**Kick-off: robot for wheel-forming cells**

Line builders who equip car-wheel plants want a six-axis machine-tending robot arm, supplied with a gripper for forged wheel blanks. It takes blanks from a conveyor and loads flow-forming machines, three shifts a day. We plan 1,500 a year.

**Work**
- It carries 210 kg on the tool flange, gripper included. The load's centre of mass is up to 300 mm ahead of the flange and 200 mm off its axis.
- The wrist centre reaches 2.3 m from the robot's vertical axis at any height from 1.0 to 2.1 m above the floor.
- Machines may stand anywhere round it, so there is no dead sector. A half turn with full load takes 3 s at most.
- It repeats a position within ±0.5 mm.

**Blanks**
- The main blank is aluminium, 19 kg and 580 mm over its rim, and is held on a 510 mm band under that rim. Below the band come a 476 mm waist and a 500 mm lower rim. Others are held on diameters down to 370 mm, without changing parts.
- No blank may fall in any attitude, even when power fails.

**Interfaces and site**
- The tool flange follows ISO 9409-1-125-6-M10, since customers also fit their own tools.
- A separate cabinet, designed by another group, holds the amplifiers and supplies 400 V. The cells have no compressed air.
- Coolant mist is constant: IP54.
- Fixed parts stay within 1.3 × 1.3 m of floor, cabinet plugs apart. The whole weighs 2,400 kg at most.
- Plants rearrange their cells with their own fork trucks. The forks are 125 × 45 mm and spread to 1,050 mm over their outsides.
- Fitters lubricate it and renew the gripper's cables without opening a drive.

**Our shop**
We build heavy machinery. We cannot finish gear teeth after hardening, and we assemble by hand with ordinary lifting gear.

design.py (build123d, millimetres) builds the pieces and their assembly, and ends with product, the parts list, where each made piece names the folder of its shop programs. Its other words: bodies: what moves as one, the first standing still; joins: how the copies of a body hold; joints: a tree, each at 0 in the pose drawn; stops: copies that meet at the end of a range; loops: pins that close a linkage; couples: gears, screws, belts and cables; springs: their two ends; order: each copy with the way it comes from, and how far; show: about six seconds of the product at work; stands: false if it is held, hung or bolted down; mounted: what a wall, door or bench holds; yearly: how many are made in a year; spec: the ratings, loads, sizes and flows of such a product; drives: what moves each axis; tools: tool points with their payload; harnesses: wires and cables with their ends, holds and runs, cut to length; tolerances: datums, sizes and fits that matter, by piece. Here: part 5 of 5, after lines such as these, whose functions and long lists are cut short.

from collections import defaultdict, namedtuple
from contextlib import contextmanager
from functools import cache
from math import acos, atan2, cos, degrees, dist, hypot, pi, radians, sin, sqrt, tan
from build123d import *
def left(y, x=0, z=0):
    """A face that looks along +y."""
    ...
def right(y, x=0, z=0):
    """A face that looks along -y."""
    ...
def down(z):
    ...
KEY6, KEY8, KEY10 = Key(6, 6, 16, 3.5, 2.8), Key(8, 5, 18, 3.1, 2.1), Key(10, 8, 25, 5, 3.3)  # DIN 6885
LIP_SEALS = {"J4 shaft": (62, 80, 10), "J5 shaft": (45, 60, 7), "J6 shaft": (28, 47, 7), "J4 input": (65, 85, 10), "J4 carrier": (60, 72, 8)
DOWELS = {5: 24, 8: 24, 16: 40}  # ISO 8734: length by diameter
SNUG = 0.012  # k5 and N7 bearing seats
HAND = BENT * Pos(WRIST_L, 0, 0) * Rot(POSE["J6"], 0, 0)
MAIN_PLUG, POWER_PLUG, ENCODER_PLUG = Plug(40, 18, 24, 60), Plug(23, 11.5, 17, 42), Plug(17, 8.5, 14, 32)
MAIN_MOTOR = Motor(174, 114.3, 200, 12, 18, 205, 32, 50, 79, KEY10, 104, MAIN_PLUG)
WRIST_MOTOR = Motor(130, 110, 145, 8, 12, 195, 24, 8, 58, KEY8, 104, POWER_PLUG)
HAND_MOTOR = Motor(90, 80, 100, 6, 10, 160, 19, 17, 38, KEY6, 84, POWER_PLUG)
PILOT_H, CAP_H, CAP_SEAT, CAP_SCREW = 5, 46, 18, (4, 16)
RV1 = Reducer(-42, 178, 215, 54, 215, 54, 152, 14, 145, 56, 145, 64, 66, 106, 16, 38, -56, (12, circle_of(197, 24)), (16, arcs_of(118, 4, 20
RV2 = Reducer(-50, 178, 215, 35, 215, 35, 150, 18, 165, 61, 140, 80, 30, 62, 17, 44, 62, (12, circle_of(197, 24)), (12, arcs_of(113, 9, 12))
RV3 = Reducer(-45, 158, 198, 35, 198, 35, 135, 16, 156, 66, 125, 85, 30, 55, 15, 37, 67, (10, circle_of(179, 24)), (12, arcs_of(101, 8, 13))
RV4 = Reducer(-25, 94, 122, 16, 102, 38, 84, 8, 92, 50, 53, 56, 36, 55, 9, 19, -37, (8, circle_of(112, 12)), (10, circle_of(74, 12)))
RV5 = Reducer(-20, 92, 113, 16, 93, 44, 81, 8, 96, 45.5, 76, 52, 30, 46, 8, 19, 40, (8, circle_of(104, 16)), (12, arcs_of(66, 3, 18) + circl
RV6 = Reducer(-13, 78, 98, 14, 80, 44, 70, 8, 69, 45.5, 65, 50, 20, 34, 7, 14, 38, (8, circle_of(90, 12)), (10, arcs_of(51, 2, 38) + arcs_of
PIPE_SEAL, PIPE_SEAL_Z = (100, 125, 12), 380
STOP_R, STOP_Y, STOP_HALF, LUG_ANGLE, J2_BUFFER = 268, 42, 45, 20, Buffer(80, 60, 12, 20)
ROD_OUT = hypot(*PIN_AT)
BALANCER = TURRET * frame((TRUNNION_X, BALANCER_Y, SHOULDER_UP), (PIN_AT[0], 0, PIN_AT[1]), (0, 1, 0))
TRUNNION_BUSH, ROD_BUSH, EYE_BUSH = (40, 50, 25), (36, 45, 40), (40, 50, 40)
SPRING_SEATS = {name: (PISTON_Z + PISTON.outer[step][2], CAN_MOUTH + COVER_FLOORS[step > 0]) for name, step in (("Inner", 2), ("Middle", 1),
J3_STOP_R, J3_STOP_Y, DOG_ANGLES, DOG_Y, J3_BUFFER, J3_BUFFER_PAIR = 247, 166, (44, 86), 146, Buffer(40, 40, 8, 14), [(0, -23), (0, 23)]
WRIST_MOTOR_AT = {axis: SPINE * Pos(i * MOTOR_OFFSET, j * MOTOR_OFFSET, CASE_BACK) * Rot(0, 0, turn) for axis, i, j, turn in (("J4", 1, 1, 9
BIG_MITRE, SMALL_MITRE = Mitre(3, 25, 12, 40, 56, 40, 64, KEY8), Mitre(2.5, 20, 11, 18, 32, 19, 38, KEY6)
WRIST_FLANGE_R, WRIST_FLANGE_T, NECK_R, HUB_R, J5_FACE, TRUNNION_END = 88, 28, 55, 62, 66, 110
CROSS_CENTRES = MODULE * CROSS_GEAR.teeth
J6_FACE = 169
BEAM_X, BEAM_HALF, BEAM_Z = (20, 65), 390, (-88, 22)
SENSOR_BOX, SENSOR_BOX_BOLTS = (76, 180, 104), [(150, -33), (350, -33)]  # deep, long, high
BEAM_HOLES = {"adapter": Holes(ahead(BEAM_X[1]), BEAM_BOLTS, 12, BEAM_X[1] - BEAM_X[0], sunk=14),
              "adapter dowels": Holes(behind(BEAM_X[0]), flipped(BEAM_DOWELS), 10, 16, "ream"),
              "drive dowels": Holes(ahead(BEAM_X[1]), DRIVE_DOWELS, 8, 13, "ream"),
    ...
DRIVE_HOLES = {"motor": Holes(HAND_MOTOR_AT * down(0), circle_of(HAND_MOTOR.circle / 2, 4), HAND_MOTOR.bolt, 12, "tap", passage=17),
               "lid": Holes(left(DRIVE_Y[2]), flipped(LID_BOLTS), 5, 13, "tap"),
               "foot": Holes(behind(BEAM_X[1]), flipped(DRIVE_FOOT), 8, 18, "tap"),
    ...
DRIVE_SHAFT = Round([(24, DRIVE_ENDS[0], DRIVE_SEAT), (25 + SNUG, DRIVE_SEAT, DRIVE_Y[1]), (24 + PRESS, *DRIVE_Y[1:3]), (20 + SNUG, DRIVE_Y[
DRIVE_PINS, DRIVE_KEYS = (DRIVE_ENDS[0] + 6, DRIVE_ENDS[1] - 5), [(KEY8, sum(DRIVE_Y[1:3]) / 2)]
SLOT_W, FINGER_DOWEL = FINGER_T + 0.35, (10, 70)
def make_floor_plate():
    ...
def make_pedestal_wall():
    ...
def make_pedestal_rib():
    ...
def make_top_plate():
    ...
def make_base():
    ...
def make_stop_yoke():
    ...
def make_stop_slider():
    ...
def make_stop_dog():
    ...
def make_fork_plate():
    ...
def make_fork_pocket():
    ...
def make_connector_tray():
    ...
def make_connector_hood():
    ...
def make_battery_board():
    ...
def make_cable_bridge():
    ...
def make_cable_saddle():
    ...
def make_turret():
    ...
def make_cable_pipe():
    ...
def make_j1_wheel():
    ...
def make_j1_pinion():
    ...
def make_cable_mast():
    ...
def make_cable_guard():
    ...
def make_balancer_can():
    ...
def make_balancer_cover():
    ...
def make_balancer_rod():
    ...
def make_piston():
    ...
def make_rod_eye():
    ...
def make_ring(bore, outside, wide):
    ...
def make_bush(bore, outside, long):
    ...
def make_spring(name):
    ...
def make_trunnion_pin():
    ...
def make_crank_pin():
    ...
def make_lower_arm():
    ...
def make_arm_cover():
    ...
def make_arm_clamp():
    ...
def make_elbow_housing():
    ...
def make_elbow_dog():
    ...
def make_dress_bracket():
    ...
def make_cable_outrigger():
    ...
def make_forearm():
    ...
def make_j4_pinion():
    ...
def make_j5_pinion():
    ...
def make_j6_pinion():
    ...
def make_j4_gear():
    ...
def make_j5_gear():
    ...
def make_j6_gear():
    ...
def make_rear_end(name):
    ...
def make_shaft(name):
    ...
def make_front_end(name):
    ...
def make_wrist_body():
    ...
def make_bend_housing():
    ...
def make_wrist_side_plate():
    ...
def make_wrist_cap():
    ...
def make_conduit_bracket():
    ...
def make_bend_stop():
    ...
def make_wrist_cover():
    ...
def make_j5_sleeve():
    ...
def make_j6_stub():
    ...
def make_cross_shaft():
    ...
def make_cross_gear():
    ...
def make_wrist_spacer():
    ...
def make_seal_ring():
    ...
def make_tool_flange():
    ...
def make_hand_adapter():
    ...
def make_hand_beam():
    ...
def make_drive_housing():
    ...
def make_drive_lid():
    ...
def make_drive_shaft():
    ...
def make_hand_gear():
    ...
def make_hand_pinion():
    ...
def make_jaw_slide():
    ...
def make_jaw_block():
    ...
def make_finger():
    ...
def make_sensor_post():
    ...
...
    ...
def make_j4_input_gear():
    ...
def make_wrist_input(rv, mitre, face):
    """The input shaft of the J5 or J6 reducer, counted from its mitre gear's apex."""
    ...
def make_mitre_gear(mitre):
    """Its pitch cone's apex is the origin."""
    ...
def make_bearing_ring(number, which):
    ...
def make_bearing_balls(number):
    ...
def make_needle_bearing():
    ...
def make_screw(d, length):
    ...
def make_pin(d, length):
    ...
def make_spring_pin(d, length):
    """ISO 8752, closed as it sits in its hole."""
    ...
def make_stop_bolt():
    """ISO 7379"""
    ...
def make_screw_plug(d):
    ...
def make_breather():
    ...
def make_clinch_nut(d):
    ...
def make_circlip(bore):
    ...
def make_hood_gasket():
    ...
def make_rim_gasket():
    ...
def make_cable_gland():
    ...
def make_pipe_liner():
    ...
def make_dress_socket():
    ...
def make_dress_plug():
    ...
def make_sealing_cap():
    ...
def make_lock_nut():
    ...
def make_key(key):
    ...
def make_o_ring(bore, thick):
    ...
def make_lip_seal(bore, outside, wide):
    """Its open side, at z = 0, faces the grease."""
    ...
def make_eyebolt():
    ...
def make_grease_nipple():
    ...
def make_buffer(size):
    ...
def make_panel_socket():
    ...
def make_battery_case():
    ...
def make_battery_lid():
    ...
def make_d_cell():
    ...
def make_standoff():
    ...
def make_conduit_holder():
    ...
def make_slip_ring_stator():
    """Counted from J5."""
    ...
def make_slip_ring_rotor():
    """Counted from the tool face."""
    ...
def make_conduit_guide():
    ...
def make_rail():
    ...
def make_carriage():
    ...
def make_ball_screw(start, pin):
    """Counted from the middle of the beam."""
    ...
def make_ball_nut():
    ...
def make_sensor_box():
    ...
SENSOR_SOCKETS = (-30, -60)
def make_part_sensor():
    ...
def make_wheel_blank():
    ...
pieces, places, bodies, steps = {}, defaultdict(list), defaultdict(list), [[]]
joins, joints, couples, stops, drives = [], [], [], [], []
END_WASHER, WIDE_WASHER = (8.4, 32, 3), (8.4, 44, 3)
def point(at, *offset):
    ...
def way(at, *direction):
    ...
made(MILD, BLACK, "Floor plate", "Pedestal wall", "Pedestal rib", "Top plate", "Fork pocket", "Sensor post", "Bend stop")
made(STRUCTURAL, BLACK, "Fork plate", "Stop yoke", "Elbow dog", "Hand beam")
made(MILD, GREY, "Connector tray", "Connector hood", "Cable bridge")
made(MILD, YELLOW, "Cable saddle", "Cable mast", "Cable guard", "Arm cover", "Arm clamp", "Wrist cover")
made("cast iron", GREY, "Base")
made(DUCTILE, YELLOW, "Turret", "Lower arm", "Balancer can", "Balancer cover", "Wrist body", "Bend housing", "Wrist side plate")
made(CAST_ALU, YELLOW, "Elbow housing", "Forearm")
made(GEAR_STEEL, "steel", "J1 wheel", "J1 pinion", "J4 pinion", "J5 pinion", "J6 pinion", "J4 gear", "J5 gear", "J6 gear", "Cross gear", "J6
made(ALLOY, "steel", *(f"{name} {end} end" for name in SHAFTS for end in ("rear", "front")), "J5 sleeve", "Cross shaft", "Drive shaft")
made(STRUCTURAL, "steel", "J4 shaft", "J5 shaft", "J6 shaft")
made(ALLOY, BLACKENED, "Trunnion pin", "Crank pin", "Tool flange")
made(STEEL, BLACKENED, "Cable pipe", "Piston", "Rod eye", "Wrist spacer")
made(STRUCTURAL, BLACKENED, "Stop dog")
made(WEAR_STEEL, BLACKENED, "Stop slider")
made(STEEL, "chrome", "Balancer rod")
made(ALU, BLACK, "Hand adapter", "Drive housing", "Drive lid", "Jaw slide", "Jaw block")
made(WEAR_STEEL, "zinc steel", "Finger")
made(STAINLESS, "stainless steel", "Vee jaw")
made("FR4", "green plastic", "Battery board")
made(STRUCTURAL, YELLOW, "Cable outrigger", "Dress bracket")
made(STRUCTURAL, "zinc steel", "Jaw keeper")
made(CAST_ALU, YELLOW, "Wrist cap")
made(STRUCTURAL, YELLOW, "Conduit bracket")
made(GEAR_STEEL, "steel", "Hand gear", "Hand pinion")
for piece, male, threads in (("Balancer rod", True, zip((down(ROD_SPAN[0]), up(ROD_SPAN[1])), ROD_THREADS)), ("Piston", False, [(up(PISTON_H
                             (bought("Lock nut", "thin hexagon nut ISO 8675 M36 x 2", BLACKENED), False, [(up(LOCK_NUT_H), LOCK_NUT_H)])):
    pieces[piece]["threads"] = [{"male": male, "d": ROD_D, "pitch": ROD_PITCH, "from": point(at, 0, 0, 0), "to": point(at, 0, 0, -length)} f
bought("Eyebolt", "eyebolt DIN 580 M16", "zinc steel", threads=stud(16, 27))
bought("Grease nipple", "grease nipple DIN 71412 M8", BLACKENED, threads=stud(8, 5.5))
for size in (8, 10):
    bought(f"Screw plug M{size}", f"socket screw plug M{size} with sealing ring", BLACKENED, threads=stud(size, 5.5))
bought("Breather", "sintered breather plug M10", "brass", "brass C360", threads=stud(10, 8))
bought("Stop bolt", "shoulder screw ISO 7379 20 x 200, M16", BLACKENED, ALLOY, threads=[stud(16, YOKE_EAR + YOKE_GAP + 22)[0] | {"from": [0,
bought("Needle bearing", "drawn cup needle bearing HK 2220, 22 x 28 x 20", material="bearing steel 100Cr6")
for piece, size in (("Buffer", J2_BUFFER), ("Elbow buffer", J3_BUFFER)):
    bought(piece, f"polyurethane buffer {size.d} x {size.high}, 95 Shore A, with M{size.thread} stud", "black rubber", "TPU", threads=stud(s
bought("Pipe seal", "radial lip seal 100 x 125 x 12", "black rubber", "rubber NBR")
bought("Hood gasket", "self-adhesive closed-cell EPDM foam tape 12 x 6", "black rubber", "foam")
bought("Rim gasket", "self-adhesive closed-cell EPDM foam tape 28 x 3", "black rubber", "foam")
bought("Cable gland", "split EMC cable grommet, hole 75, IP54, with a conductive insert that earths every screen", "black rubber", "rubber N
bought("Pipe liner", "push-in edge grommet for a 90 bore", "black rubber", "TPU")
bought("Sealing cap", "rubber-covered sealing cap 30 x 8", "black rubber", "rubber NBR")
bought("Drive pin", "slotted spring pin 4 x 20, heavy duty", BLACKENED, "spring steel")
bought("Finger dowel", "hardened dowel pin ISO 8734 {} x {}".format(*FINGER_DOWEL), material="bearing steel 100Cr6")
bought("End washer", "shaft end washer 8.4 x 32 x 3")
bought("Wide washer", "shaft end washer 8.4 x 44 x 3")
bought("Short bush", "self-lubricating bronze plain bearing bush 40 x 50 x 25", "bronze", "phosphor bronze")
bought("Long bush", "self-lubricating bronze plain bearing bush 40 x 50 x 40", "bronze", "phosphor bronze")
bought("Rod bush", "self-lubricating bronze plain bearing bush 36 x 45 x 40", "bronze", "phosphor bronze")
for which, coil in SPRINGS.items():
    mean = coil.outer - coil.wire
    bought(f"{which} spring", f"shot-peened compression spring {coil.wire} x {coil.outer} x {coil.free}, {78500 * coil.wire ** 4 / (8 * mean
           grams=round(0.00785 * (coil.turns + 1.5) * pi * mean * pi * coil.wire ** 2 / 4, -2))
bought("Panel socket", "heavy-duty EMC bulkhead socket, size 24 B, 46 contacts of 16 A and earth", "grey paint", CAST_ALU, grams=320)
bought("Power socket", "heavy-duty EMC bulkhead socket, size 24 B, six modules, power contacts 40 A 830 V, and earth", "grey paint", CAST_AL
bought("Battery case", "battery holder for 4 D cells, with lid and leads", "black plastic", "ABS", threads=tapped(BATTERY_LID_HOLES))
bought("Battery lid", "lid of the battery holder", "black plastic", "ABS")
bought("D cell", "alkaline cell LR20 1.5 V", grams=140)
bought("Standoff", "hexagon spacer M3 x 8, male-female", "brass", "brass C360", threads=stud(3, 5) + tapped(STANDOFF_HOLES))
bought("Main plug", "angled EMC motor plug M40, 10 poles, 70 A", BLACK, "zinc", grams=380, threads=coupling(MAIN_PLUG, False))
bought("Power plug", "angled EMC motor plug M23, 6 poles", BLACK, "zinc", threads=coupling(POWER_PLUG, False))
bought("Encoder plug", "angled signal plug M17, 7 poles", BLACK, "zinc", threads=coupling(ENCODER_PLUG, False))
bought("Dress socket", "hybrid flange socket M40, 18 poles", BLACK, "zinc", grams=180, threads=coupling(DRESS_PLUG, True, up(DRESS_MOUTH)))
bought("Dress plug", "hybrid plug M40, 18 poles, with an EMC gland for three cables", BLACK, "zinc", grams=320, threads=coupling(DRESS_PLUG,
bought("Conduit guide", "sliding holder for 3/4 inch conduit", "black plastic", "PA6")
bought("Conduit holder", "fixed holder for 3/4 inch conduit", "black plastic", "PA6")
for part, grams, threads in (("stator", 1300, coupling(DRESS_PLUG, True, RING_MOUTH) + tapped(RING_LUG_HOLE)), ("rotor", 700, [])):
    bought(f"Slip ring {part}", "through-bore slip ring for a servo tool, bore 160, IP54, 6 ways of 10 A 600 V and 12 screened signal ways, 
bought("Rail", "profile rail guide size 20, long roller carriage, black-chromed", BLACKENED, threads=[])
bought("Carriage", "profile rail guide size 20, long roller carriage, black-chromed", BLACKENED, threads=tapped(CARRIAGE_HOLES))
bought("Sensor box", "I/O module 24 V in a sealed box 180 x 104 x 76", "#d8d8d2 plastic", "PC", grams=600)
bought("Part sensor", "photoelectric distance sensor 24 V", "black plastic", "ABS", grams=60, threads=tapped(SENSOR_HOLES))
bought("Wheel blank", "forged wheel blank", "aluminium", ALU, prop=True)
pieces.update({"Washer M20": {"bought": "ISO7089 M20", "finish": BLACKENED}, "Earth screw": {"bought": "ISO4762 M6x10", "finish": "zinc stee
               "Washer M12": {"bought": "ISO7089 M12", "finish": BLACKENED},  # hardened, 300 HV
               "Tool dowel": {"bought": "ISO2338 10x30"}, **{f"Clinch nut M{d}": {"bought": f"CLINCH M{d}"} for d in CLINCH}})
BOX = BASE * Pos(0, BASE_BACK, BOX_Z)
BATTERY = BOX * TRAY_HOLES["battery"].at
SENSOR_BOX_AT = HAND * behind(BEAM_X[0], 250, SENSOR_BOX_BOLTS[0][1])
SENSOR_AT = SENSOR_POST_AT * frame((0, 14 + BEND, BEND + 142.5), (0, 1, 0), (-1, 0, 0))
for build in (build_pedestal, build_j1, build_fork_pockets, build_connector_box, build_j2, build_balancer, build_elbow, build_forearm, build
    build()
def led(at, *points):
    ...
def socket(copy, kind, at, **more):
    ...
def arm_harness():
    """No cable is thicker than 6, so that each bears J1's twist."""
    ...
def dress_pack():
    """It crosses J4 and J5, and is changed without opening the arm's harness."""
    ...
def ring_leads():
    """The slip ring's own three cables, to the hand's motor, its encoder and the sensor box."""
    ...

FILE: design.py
HARNESSES = [
    arm_harness(),
    dress_pack(),
    *ring_leads(),
    {"name": "Battery", "after": "Battery board-1",
     "ends": {"cells": socket("Battery case-1", "lead", BATTERY * down(-8), row=way(BATTERY, 1, 0, 0), pitch=3), "board": {"board": "Battery board-1", "ref": "J1"}},
     "runs": [["cells", 235, *led(BOX, (190, 180, 135), (222, 120, 80)), "board"]],
     "wires": [["CELLS", "cells.1", "board.1", "AWG22 red", 0.01], ["GND", "cells.2", "board.2", "AWG22 black", 0.01]]},
    {"name": "Part sensor", "after": "Encoder plug-7",
     "ends": {"box": socket("Sensor box-1", "M8 4", SENSOR_BOX_AT * left(SENSOR_BOX[2] / 2 + 10, SENSOR_SOCKETS[1], 40), exit=way(HAND, 0, -1, 0)), "sensor": socket("Part sensor-1", "M8 4", SENSOR_AT * right(-35, 0, 10))},
     "holds": {"beam": {"by": "tape", "on": "Hand beam-1", "at": point(HAND, 36, 70, BEAM_Z[0] - 2.5), "along": way(HAND, 0, 1, 0)}},
     "runs": [["box", 140, "beam", 205, *led(HAND, (48, 35, -94), (80, 18, -82), (100, 26, -42), (122, 56, -22)), "sensor"]],
     "cables": [{"kind": "3x0.25 sensor cable", "d": 4.5, "from": "box", "to": "sensor", "cores": [["+24V", "1", "1", "brown", 0.05], ["IO 0V", "3", "3", "blue", 0.05], ["PART", "4", "4", "black", 0.01]]}]}]  # pins as in IEC 60947-5-2


def copies(name, piece):
    return [at * piece for at in places[name]]


if __name__ == "__main__":
    assembly = Compound(children=[
        *copies("Floor plate", make_floor_plate()),  # Floor plate
        *copies("Pedestal rib", make_pedestal_rib()),  # Pedestal rib
        *copies("Top plate", make_top_plate()),  # Top plate
        *copies("Pedestal wall", make_pedestal_wall()),  # Pedestal wall
        *copies("Turret", make_turret()),  # Turret
        *copies("J1 wheel", make_j1_wheel()),  # J1 wheel
        *copies("Cable pipe", make_cable_pipe()),  # Cable pipe
        *copies("Base", make_base()),  # Base
        *copies("Stop yoke", make_stop_yoke()),  # Stop yoke
        *copies("Stop slider", make_stop_slider()),  # Stop slider
        *copies("Stop dog", make_stop_dog()),  # Stop dog
        *copies("J1 pinion", make_j1_pinion()),  # J1 pinion
        *copies("Cable mast", make_cable_mast()),  # Cable mast
        *copies("Cable saddle", make_cable_saddle()),  # Cable saddle
        *copies("Fork plate", make_fork_plate()),  # Fork plate
        *copies("Fork pocket", make_fork_pocket()),  # Fork pocket
        *copies("Connector tray", make_connector_tray()),  # Connector tray
        *copies("Battery board", make_battery_board()),  # Battery board
        *copies("Cable bridge", make_cable_bridge()),  # Cable bridge
        *copies("Lower arm", make_lower_arm()),  # Lower arm
        *copies("Balancer can", make_balancer_can()),  # Balancer can
        *copies("Balancer rod", make_balancer_rod()),  # Balancer rod
        *copies("Piston", make_piston()),  # Piston
        *copies("Balancer cover", make_balancer_cover()),  # Balancer cover
        *copies("Rod eye", make_rod_eye()),  # Rod eye
        *copies("Trunnion pin", make_trunnion_pin()),  # Trunnion pin
        *copies("Crank pin", make_crank_pin()),  # Crank pin
        *copies("Elbow housing", make_elbow_housing()),  # Elbow housing
        *copies("Elbow dog", make_elbow_dog()),  # Elbow dog
        *copies("Forearm", make_forearm()),  # Forearm
        *copies("J4 shaft", make_shaft("J4")),  # J4 shaft
        *copies("J4 rear end", make_rear_end("J4")),  # J4 rear end
        *copies("J4 front end", make_front_end("J4")),  # J4 front end
        *copies("J4 gear", make_j4_gear()),  # J4 gear
        *copies("J5 shaft", make_shaft("J5")),  # J5 shaft
        *copies("J5 rear end", make_rear_end("J5")),  # J5 rear end
        *copies("J5 front end", make_front_end("J5")),  # J5 front end
        *copies("J5 gear", make_j5_gear()),  # J5 gear
        *copies("J6 shaft", make_shaft("J6")),  # J6 shaft
        *copies("J6 rear end", make_rear_end("J6")),  # J6 rear end
        *copies("J6 front end", make_front_end("J6")),  # J6 front end
        *copies("J6 gear", make_j6_gear()),  # J6 gear
        *copies("Wrist body", make_wrist_body()),  # Wrist body
        *copies("Seal ring", make_seal_ring()),  # Seal ring
        *copies("Cross shaft", make_cross_shaft()),  # Cross shaft
        *copies("J5 sleeve", make_j5_sleeve()),  # J5 sleeve
        *copies("J6 stub", make_j6_stub()),  # J6 stub
        *copies("Wrist spacer", make_wrist_spacer()),  # Wrist spacer
        *copies("Bend housing", make_bend_housing()),  # Bend housing
        *copies("Wrist side plate", make_wrist_side_plate()),  # Wrist side plate
        *copies("Wrist cap", make_wrist_cap()),  # Wrist cap
        *copies("Conduit bracket", make_conduit_bracket()),  # Conduit bracket
        *copies("Cross gear", make_cross_gear()),  # Cross gear
        *copies("Wrist cover", make_wrist_cover()),  # Wrist cover
        *copies("Bend stop", make_bend_stop()),  # Bend stop
        *copies("Tool flange", make_tool_flange()),  # Tool flange
        *copies("J4 pinion", make_j4_pinion()),  # J4 pinion
        *copies("J5 pinion", make_j5_pinion()),  # J5 pinion
        *copies("J6 pinion", make_j6_pinion()),  # J6 pinion
        *copies("Hand adapter", make_hand_adapter()),  # Hand adapter
        *copies("Hand beam", make_hand_beam()),  # Hand beam
        *copies("Drive housing", make_drive_housing()),  # Drive housing
        *copies("Drive shaft", make_drive_shaft()),  # Drive shaft
        *copies("Hand gear", make_hand_gear()),  # Hand gear
        *copies("Hand pinion", make_hand_pinion()),  # Hand pinion
        *copies("Drive lid", make_drive_lid()),  # Drive lid
        *copies("Jaw slide", make_jaw_slide()),  # Jaw slide
        *copies("Jaw block", make_jaw_block()),  # Jaw block
        *copies("Finger", make_finger()),  # Finger
        *copies("Jaw keeper", make_jaw_keeper()),  # Jaw keeper
        *copies("Vee jaw", make_vee_jaw()),  # Vee jaw
        *copies("Sensor post", make_sensor_post()),  # Sensor post
        *copies("Arm clamp", make_arm_clamp()),  # Arm clamp
        *copies("Cable outrigger", make_cable_outrigger()),  # Cable outrigger
        *copies("Dress bracket", make_dress_bracket()),  # Dress bracket
        *copies("Cable guard", make_cable_guard()),  # Cable guard
        *copies("Arm cover", make_arm_cover()),  # Arm cover
        *copies("Connector hood", make_connector_hood()),  # Connector hood
        *copies("Eyebolt", make_eyebolt()),  # Eyebolt
        *copies("Pipe seal", make_lip_seal(*PIPE_SEAL)),  # Pipe seal
        *copies("J4 shaft seal", make_lip_seal(*LIP_SEALS["J4 shaft"])),  # J4 shaft seal
        *copies("J5 shaft seal", make_lip_seal(*LIP_SEALS["J5 shaft"])),  # J5 shaft seal
        *copies("J6 shaft seal", make_lip_seal(*LIP_SEALS["J6 shaft"])),  # J6 shaft seal
        *copies("J4 input seal", make_lip_seal(*LIP_SEALS["J4 input"])),  # J4 input seal
        *copies("J4 carrier seal", make_lip_seal(*LIP_SEALS["J4 carrier"])),  # J4 carrier seal
        *copies("Sleeve seal", make_lip_seal(*LIP_SEALS["Sleeve"])),  # Sleeve seal
        *copies("Bend seal", make_lip_seal(*LIP_SEALS["Bend"])),  # Bend seal
        *copies("O-ring 84", make_o_ring(84, 2)),  # O-ring 84
        *copies("O-ring 85", make_o_ring(84.5, 3)),  # O-ring 85
        *copies("Stub seal", make_lip_seal(*LIP_SEALS["Stub"])),  # Stub seal
        *copies("Pipe liner", make_pipe_liner()),  # Pipe liner
        *copies("Stop bolt", make_stop_bolt()),  # Stop bolt
        *copies("J1 centre gear", make_centre_gear()),  # J1 centre gear
        *copies("J1 reducer case", make_reducer_case(RV1)),  # J1 reducer case
        *copies("J1 reducer carrier", make_reducer_carrier(RV1)),  # J1 reducer carrier
        *copies("J1 reducer crank", make_crankshaft(RV1)),  # J1 reducer crank
        *copies("J1 reducer disc", make_cycloid_disc(RV1)),  # J1 reducer disc
        *copies("J1 reducer bearing", make_main_bearing(RV1)),  # J1 reducer bearing
        *copies("O-ring 360", make_o_ring(360, 3)),  # O-ring 360
        *copies("Bearing 6824 inner", make_bearing_ring("6824", "inner")),  # Bearing 6824 inner
        *copies("Bearing 6824 outer", make_bearing_ring("6824", "outer")),  # Bearing 6824 outer
        *copies("Bearing 6824 balls", make_bearing_balls("6824")),  # Bearing 6824 balls
        *copies("Washer M20", make_ring(21, 37, 3)),  # Washer M20
        *copies("Washer M12", make_ring(13, 24, 2.5)),  # Washer M12
        *copies("Main motor stator", make_motor_stator(MAIN_MOTOR)),  # Main motor stator
        *copies("Main motor rotor", make_motor_rotor(MAIN_MOTOR)),  # Main motor rotor
        *copies("Main motor bearing", make_motor_bearing(MAIN_MOTOR)),  # Main motor bearing
        *copies("Main motor housing", make_motor_housing(MAIN_MOTOR)),  # Main motor housing
        *copies("Main motor brake", make_motor_brake(MAIN_MOTOR)),  # Main motor brake
        *copies("Main motor encoder", make_encoder(MAIN_MOTOR)),  # Main motor encoder
        *copies("Main motor cap", make_motor_cap(MAIN_MOTOR)),  # Main motor cap
        *copies("Main motor screw", make_screw(*CAP_SCREW)),  # Main motor screw
        *copies("O-ring 118", make_o_ring(118.3, 2)),  # O-ring 118
        *copies("Wide washer", make_ring(*WIDE_WASHER)),  # Wide washer
        *copies("Grease nipple", make_grease_nipple()),  # Grease nipple
        *copies("Screw plug M8", make_screw_plug(8)),  # Screw plug M8
        *copies("Screw plug M10", make_screw_plug(10)),  # Screw plug M10
        *copies("Breather", make_breather()),  # Breather
        *copies("Cable gland", make_cable_gland()),  # Cable gland
        *copies("Clinch nut M6", make_clinch_nut(6)),  # Clinch nut M6
        *copies("Clinch nut M4", make_clinch_nut(4)),  # Clinch nut M4
        *copies("Earth screw", make_screw(6, 10)),  # Earth screw
        *copies("Panel socket", make_panel_socket()),  # Panel socket
        *copies("Power socket", make_panel_socket()),  # Power socket
        *copies("Battery case", make_battery_case()),  # Battery case
        *copies("D cell", make_d_cell()),  # D cell
        *copies("Battery lid", make_battery_lid()),  # Battery lid
        *copies("Standoff", make_standoff()),  # Standoff
        *copies("Buffer", make_buffer(J2_BUFFER)),  # Buffer
        *copies("Elbow buffer", make_buffer(J3_BUFFER)),  # Elbow buffer
        *copies("J2 reducer case", make_reducer_case(RV2)),  # J2 reducer case
        *copies("J2 reducer carrier", make_reducer_carrier(RV2)),  # J2 reducer carrier
        *copies("J2 reducer crank", make_crankshaft(RV2)),  # J2 reducer crank
        *copies("J2 reducer disc", make_cycloid_disc(RV2)),  # J2 reducer disc
        *copies("J2 reducer bearing", make_main_bearing(RV2)),  # J2 reducer bearing
        *copies("J2 input gear", make_input_gear(RV2)),  # J2 input gear
        *copies("Short bush", make_bush(*TRUNNION_BUSH)),  # Short bush
        *copies("Inner spring", make_spring("Inner")),  # Inner spring
        *copies("Middle spring", make_spring("Middle")),  # Middle spring
        *copies("Outer spring", make_spring("Outer")),  # Outer spring
        *copies("Long bush", make_bush(*EYE_BUSH)),  # Long bush
        *copies("Rod bush", make_bush(*ROD_BUSH)),  # Rod bush
        *copies("Lock nut", make_lock_nut()),  # Lock nut
        *copies("J3 reducer case", make_reducer_case(RV3)),  # J3 reducer case
        *copies("J3 reducer carrier", make_reducer_carrier(RV3)),  # J3 reducer carrier
        *copies("J3 reducer crank", make_crankshaft(RV3)),  # J3 reducer crank
        *copies("J3 reducer disc", make_cycloid_disc(RV3)),  # J3 reducer disc
        *copies("J3 reducer bearing", make_main_bearing(RV3)),  # J3 reducer bearing
        *copies("O-ring 320", make_o_ring(320, 3)),  # O-ring 320
        *copies("J3 input gear", make_input_gear(RV3)),  # J3 input gear
        *copies("O-ring 170", make_o_ring(170, 3)),  # O-ring 170
        *copies("J4 input gear", make_j4_input_gear()),  # J4 input gear
        *copies("J4 reducer case", make_reducer_case(RV4)),  # J4 reducer case
        *copies("J4 reducer carrier", make_reducer_carrier(RV4)),  # J4 reducer carrier
        *copies("J4 reducer crank", make_crankshaft(RV4)),  # J4 reducer crank
        *copies("J4 reducer disc", make_cycloid_disc(RV4)),  # J4 reducer disc
        *copies("J4 reducer bearing", make_main_bearing(RV4)),  # J4 reducer bearing
        *copies("O-ring 192", make_o_ring(192, 2)),  # O-ring 192
        *copies("Bearing 6011 inner", make_bearing_ring("6011", "inner")),  # Bearing 6011 inner
        *copies("Bearing 6011 outer", make_bearing_ring("6011", "outer")),  # Bearing 6011 outer
        *copies("Bearing 6011 balls", make_bearing_balls("6011")),  # Bearing 6011 balls
        *copies("Key 8", make_key(KEY8)),  # Key 8
        *copies("Circlip 90", make_circlip(90)),  # Circlip 90
        *copies("Circlip 68", make_circlip(68)),  # Circlip 68
        *copies("Bearing 6008 inner", make_bearing_ring("6008", "inner")),  # Bearing 6008 inner
        *copies("Bearing 6008 outer", make_bearing_ring("6008", "outer")),  # Bearing 6008 outer
        *copies("Bearing 6008 balls", make_bearing_balls("6008")),  # Bearing 6008 balls
        *copies("Bearing 6304 inner", make_bearing_ring("6304", "inner")),  # Bearing 6304 inner
        *copies("Bearing 6304 outer", make_bearing_ring("6304", "outer")),  # Bearing 6304 outer
        *copies("Bearing 6304 balls", make_bearing_balls("6304")),  # Bearing 6304 balls
        *copies("Bearing 6808 inner", make_bearing_ring("6808", "inner")),  # Bearing 6808 inner
        *copies("Bearing 6808 outer", make_bearing_ring("6808", "outer")),  # Bearing 6808 outer
        *copies("Bearing 6808 balls", make_bearing_balls("6808")),  # Bearing 6808 balls
        *copies("Bearing 6705 inner", make_bearing_ring("6705", "inner")),  # Bearing 6705 inner

        *copies("Bearing 6705 outer", make_bearing_ring("6705", "outer")),  # Bearing 6705 outer
        *copies("Bearing 6705 balls", make_bearing_balls("6705")),  # Bearing 6705 balls
        *copies("Circlip 62", make_circlip(62)),  # Circlip 62
        *copies("Bearing 6004 inner", make_bearing_ring("6004", "inner")),  # Bearing 6004 inner
        *copies("Bearing 6004 outer", make_bearing_ring("6004", "outer")),  # Bearing 6004 outer
        *copies("Bearing 6004 balls", make_bearing_balls("6004")),  # Bearing 6004 balls
        *copies("Key 6", make_key(KEY6)),  # Key 6
        *copies("Circlip 52", make_circlip(52)),  # Circlip 52
        *copies("Small mitre gear", make_mitre_gear(SMALL_MITRE)),  # Small mitre gear
        *copies("Bearing 3206 inner", make_bearing_ring("3206", "inner")),  # Bearing 3206 inner
        *copies("Bearing 3206 outer", make_bearing_ring("3206", "outer")),  # Bearing 3206 outer
        *copies("Bearing 3206 balls", make_bearing_balls("3206")),  # Bearing 3206 balls
        *copies("Large mitre gear", make_mitre_gear(BIG_MITRE)),  # Large mitre gear
        *copies("Bearing 3210 inner", make_bearing_ring("3210", "inner")),  # Bearing 3210 inner
        *copies("Bearing 3210 outer", make_bearing_ring("3210", "outer")),  # Bearing 3210 outer
        *copies("Bearing 3210 balls", make_bearing_balls("3210")),  # Bearing 3210 balls
        *copies("Bearing 6904 inner", make_bearing_ring("6904", "inner")),  # Bearing 6904 inner
        *copies("Bearing 6904 outer", make_bearing_ring("6904", "outer")),  # Bearing 6904 outer
        *copies("Bearing 6904 balls", make_bearing_balls("6904")),  # Bearing 6904 balls
        *copies("Needle bearing", make_needle_bearing()),  # Needle bearing
        *copies("Circlip 37", make_circlip(37)),  # Circlip 37
        *copies("J5 input shaft", make_wrist_input(RV5, BIG_MITRE, J5_FACE)),  # J5 input shaft
        *copies("J5 reducer case", make_reducer_case(RV5)),  # J5 reducer case
        *copies("J5 reducer carrier", make_reducer_carrier(RV5)),  # J5 reducer carrier
        *copies("J5 reducer crank", make_crankshaft(RV5)),  # J5 reducer crank
        *copies("J5 reducer disc", make_cycloid_disc(RV5)),  # J5 reducer disc
        *copies("J5 reducer bearing", make_main_bearing(RV5)),  # J5 reducer bearing
        *copies("O-ring 188", make_o_ring(188, 2)),  # O-ring 188
        *copies("Bearing 6916 inner", make_bearing_ring("6916", "inner")),  # Bearing 6916 inner
        *copies("Bearing 6916 outer", make_bearing_ring("6916", "outer")),  # Bearing 6916 outer
        *copies("Bearing 6916 balls", make_bearing_balls("6916")),  # Bearing 6916 balls
        *copies("J6 input shaft", make_wrist_input(RV6, SMALL_MITRE, J6_FACE - CROSS_CENTRES)),  # J6 input shaft
        *copies("J6 reducer case", make_reducer_case(RV6)),  # J6 reducer case
        *copies("J6 reducer carrier", make_reducer_carrier(RV6)),  # J6 reducer carrier
        *copies("J6 reducer crank", make_crankshaft(RV6)),  # J6 reducer crank
        *copies("J6 reducer disc", make_cycloid_disc(RV6)),  # J6 reducer disc
        *copies("J6 reducer bearing", make_main_bearing(RV6)),  # J6 reducer bearing
        *copies("O-ring 160", make_o_ring(160, 2)),  # O-ring 160
        *copies("Sealing cap", make_sealing_cap()),  # Sealing cap
        *copies("O-ring 116", make_o_ring(116, 3)),  # O-ring 116
        *copies("Wrist motor stator", make_motor_stator(WRIST_MOTOR)),  # Wrist motor stator
        *copies("Wrist motor rotor", make_motor_rotor(WRIST_MOTOR)),  # Wrist motor rotor
        *copies("Wrist motor bearing", make_motor_bearing(WRIST_MOTOR)),  # Wrist motor bearing
        *copies("Wrist motor housing", make_motor_housing(WRIST_MOTOR)),  # Wrist motor housing
        *copies("Wrist motor brake", make_motor_brake(WRIST_MOTOR)),  # Wrist motor brake
        *copies("Wrist motor encoder", make_encoder(WRIST_MOTOR)),  # Wrist motor encoder
        *copies("Wrist motor cap", make_motor_cap(WRIST_MOTOR)),  # Wrist motor cap
        *copies("Wrist motor screw", make_screw(*CAP_SCREW)),  # Wrist motor screw
        *copies("O-ring 114", make_o_ring(114, 2)),  # O-ring 114
        *copies("End washer", make_ring(*END_WASHER)),  # End washer
        *copies("Tool dowel", make_pin(10, 30)),  # Tool dowel
        *copies("Dowel 5", make_pin(5 + SNUG, DOWELS[5])),  # Dowel 5
        *copies("Dowel 8", make_pin(8 + SNUG, DOWELS[8])),  # Dowel 8
        *copies("Dowel 16", make_pin(16 + SNUG, DOWELS[16])),  # Dowel 16
        *copies("Finger dowel", make_pin(FINGER_DOWEL[0] + SNUG, FINGER_DOWEL[1])),  # Finger dowel
        *copies("Bearing 6005 inner", make_bearing_ring("6005", "inner")),  # Bearing 6005 inner
        *copies("Bearing 6005 outer", make_bearing_ring("6005", "outer")),  # Bearing 6005 outer
        *copies("Bearing 6005 balls", make_bearing_balls("6005")),  # Bearing 6005 balls
        *copies("Hand motor stator", make_motor_stator(HAND_MOTOR)),  # Hand motor stator
        *copies("Hand motor rotor", make_motor_rotor(HAND_MOTOR)),  # Hand motor rotor
        *copies("Hand motor bearing", make_motor_bearing(HAND_MOTOR)),  # Hand motor bearing
        *copies("Hand motor housing", make_motor_housing(HAND_MOTOR)),  # Hand motor housing
        *copies("Hand motor brake", make_motor_brake(HAND_MOTOR)),  # Hand motor brake
        *copies("Hand motor encoder", make_encoder(HAND_MOTOR)),  # Hand motor encoder
        *copies("Hand motor cap", make_motor_cap(HAND_MOTOR)),  # Hand motor cap
        *copies("Hand motor screw", make_screw(*CAP_SCREW)),  # Hand motor screw
        *copies("Rail", make_rail()),  # Rail
        *copies("Carriage", make_carriage()),  # Carriage
        *copies("Right ball screw", make_ball_screw(DRIVE_SHAFT.inner[0][2], DRIVE_PINS[1])),  # Right ball screw
        *copies("Right ball nut", make_ball_nut()),  # Right ball nut
        *copies("Left ball screw", make_ball_screw(-DRIVE_SHAFT.inner[0][1], -DRIVE_PINS[0])),  # Left ball screw
        *copies("Left ball nut", make_ball_nut()),  # Left ball nut
        *copies("Drive pin", make_spring_pin(4, 20)),  # Drive pin
        *copies("Sensor box", make_sensor_box()),  # Sensor box
        *copies("Part sensor", make_part_sensor()),  # Part sensor
        *copies("Conduit guide", make_conduit_guide()),  # Conduit guide
        *copies("Conduit holder", make_conduit_holder()),  # Conduit holder
        *copies("Slip ring stator", make_slip_ring_stator()),  # Slip ring stator
        *copies("Slip ring rotor", make_slip_ring_rotor()),  # Slip ring rotor
        *copies("Power plug", make_angled_plug(POWER_PLUG)),  # Power plug
        *copies("Main plug", make_angled_plug(MAIN_PLUG)),  # Main plug
        *copies("Encoder plug", make_angled_plug(ENCODER_PLUG)),  # Encoder plug
        *copies("Dress socket", make_dress_socket()),  # Dress socket
        *copies("Dress plug", make_dress_plug()),  # Dress plug
        *copies("Hood gasket", make_hood_gasket()),  # Hood gasket
        *copies("Rim gasket", make_rim_gasket()),  # Rim gasket
        *copies("Wheel blank", make_wheel_blank()),  # Wheel blank
        *copies("Screw M3x6", make_screw(3, 6)),  # Screw M3x6
        *copies("Screw M3x8", make_screw(3, 8)),  # Screw M3x8
        *copies("Screw M4x8", make_screw(4, 8)),  # Screw M4x8
        *copies("Screw M4x10", make_screw(4, 10)),  # Screw M4x10
        *copies("Screw M4x12", make_screw(4, 12)),  # Screw M4x12
        *copies("Screw M4x20", make_screw(4, 20)),  # Screw M4x20
        *copies("Screw M5x10", make_screw(5, 10)),  # Screw M5x10
        *copies("Screw M5x12", make_screw(5, 12)),  # Screw M5x12
        *copies("Screw M5x16", make_screw(5, 16)),  # Screw M5x16
        *copies("Screw M5x20", make_screw(5, 20)),  # Screw M5x20
        *copies("Screw M6x12", make_screw(6, 12)),  # Screw M6x12
        *copies("Screw M6x16", make_screw(6, 16)),  # Screw M6x16
        *copies("Screw M6x20", make_screw(6, 20)),  # Screw M6x20
        *copies("Screw M8x12", make_screw(8, 12)),  # Screw M8x12
        *copies("Screw M8x16", make_screw(8, 16)),  # Screw M8x16
        *copies("Screw M8x20", make_screw(8, 20)),  # Screw M8x20
        *copies("Screw M8x25", make_screw(8, 25)),  # Screw M8x25
        *copies("Screw M8x30", make_screw(8, 30)),  # Screw M8x30
        *copies("Screw M8x35", make_screw(8, 35)),  # Screw M8x35
        *copies("Screw M8x50", make_screw(8, 50)),  # Screw M8x50
        *copies("Screw M10x20", make_screw(10, 20)),  # Screw M10x20
        *copies("Screw M10x25", make_screw(10, 25)),  # Screw M10x25
        *copies("Screw M10x35", make_screw(10, 35)),  # Screw M10x35
        *copies("Screw M10x40", make_screw(10, 40)),  # Screw M10x40
        *copies("Screw M10x45", make_screw(10, 45)),  # Screw M10x45
        *copies("Screw M10x55", make_screw(10, 55)),  # Screw M10x55
        *copies("Screw M10x100", make_screw(10, 100)),  # Screw M10x100
        *copies("Screw M12x30", make_screw(12, 30)),  # Screw M12x30
        *copies("Screw M12x35", make_screw(12, 35)),  # Screw M12x35
        *copies("Screw M12x40", make_screw(12, 40)),  # Screw M12x40
        *copies("Screw M12x50", make_screw(12, 50)),  # Screw M12x50
        *copies("Screw M12x55", make_screw(12, 55)),  # Screw M12x55
        *copies("Screw M12x60", make_screw(12, 60)),  # Screw M12x60
        *copies("Screw M12x65", make_screw(12, 65)),  # Screw M12x65
        *copies("Screw M12x70", make_screw(12, 70)),  # Screw M12x70
        *copies("Screw M16x60", make_screw(16, 60)),  # Screw M16x60
        *copies("Screw M16x65", make_screw(16, 65)),  # Screw M16x65
        *copies("Screw M20x70", make_screw(20, 70)),  # Screw M20x70
    ])

product = {
    "name": "Six-axis machine-tending robot, 210 kg, with wheel gripper",
    "yearly": 1500,
    "pieces": pieces, "bodies": bodies, "joins": joins, "joints": joints, "couples": couples, "stops": stops, "drives": drives, "order": steps[0], "harnesses": HARNESSES,
    "loops": [{"between": ["rod", "arm"], "at": point(BALANCER, 0, 0, ROD_OUT), "axis": way(BALANCER, 1, 0, 0)}],
    "springs": [{"copy": f"{name} spring-1", "from": ["can", point(BALANCER, 0, 0, end)], "to": ["rod", point(BALANCER, 0, 0, start)]} for name, (start, end) in SPRING_SEATS.items()],
    "tools": [{"on": "Tool flange-1", "at": point(HAND, 0, 0, 0), "payload_kg": 210}],
    # each pair is screwed up on the bench, and then reamed through for its dowels
    "tolerances": {"together": [["Stop yoke", "Base"], ["Elbow dog", "Elbow housing"], ["Wrist side plate", "Bend housing"], ["Hand adapter", "Hand beam"], ["Drive lid", "Drive housing"], ["Finger", "Jaw block"]],
                   **{piece: {"features": [{"at": point(row.at, *spot, -row.depth / 2), "d": row.d, "position": 0.02} for spot in row.spots]}  # blind on both sides, so these are held to position
                      for piece, row in (("Hand beam", BEAM_HOLES["drive dowels"]), ("Drive housing", DRIVE_HOLES["foot dowels"]))}},
    "stands": False, "mounted": ["Floor plate-1"],
    "show": [{"move": {"J1": -60, "J2": 20, "J3": 45, "J4": 17, "J5": -60, "J6": -8}, "seconds": 1.6},
             {"move": {"J1": -60, "J2": 72, "J3": 66, "J5": -43.5}, "seconds": 1.2},
             {"move": {"near jaw": 34}, "seconds": 0.4}, {"move": {"near jaw": 0}, "seconds": 0.4},
             {"move": {"J1": 20, "J2": 30, "J3": 60, "J5": -79.5, "J6": 172}, "seconds": 1.6},
             {"move": {"J1": 0, "J2": 0, "J3": 0, "J4": 0, "J5": 0, "J6": 0}, "seconds": 1.4}],
    "spec": {"grams": 1900000, "volts": 400, "ip": 54, "mates": [["Tool flange-1", "PCD 125"]]},
}
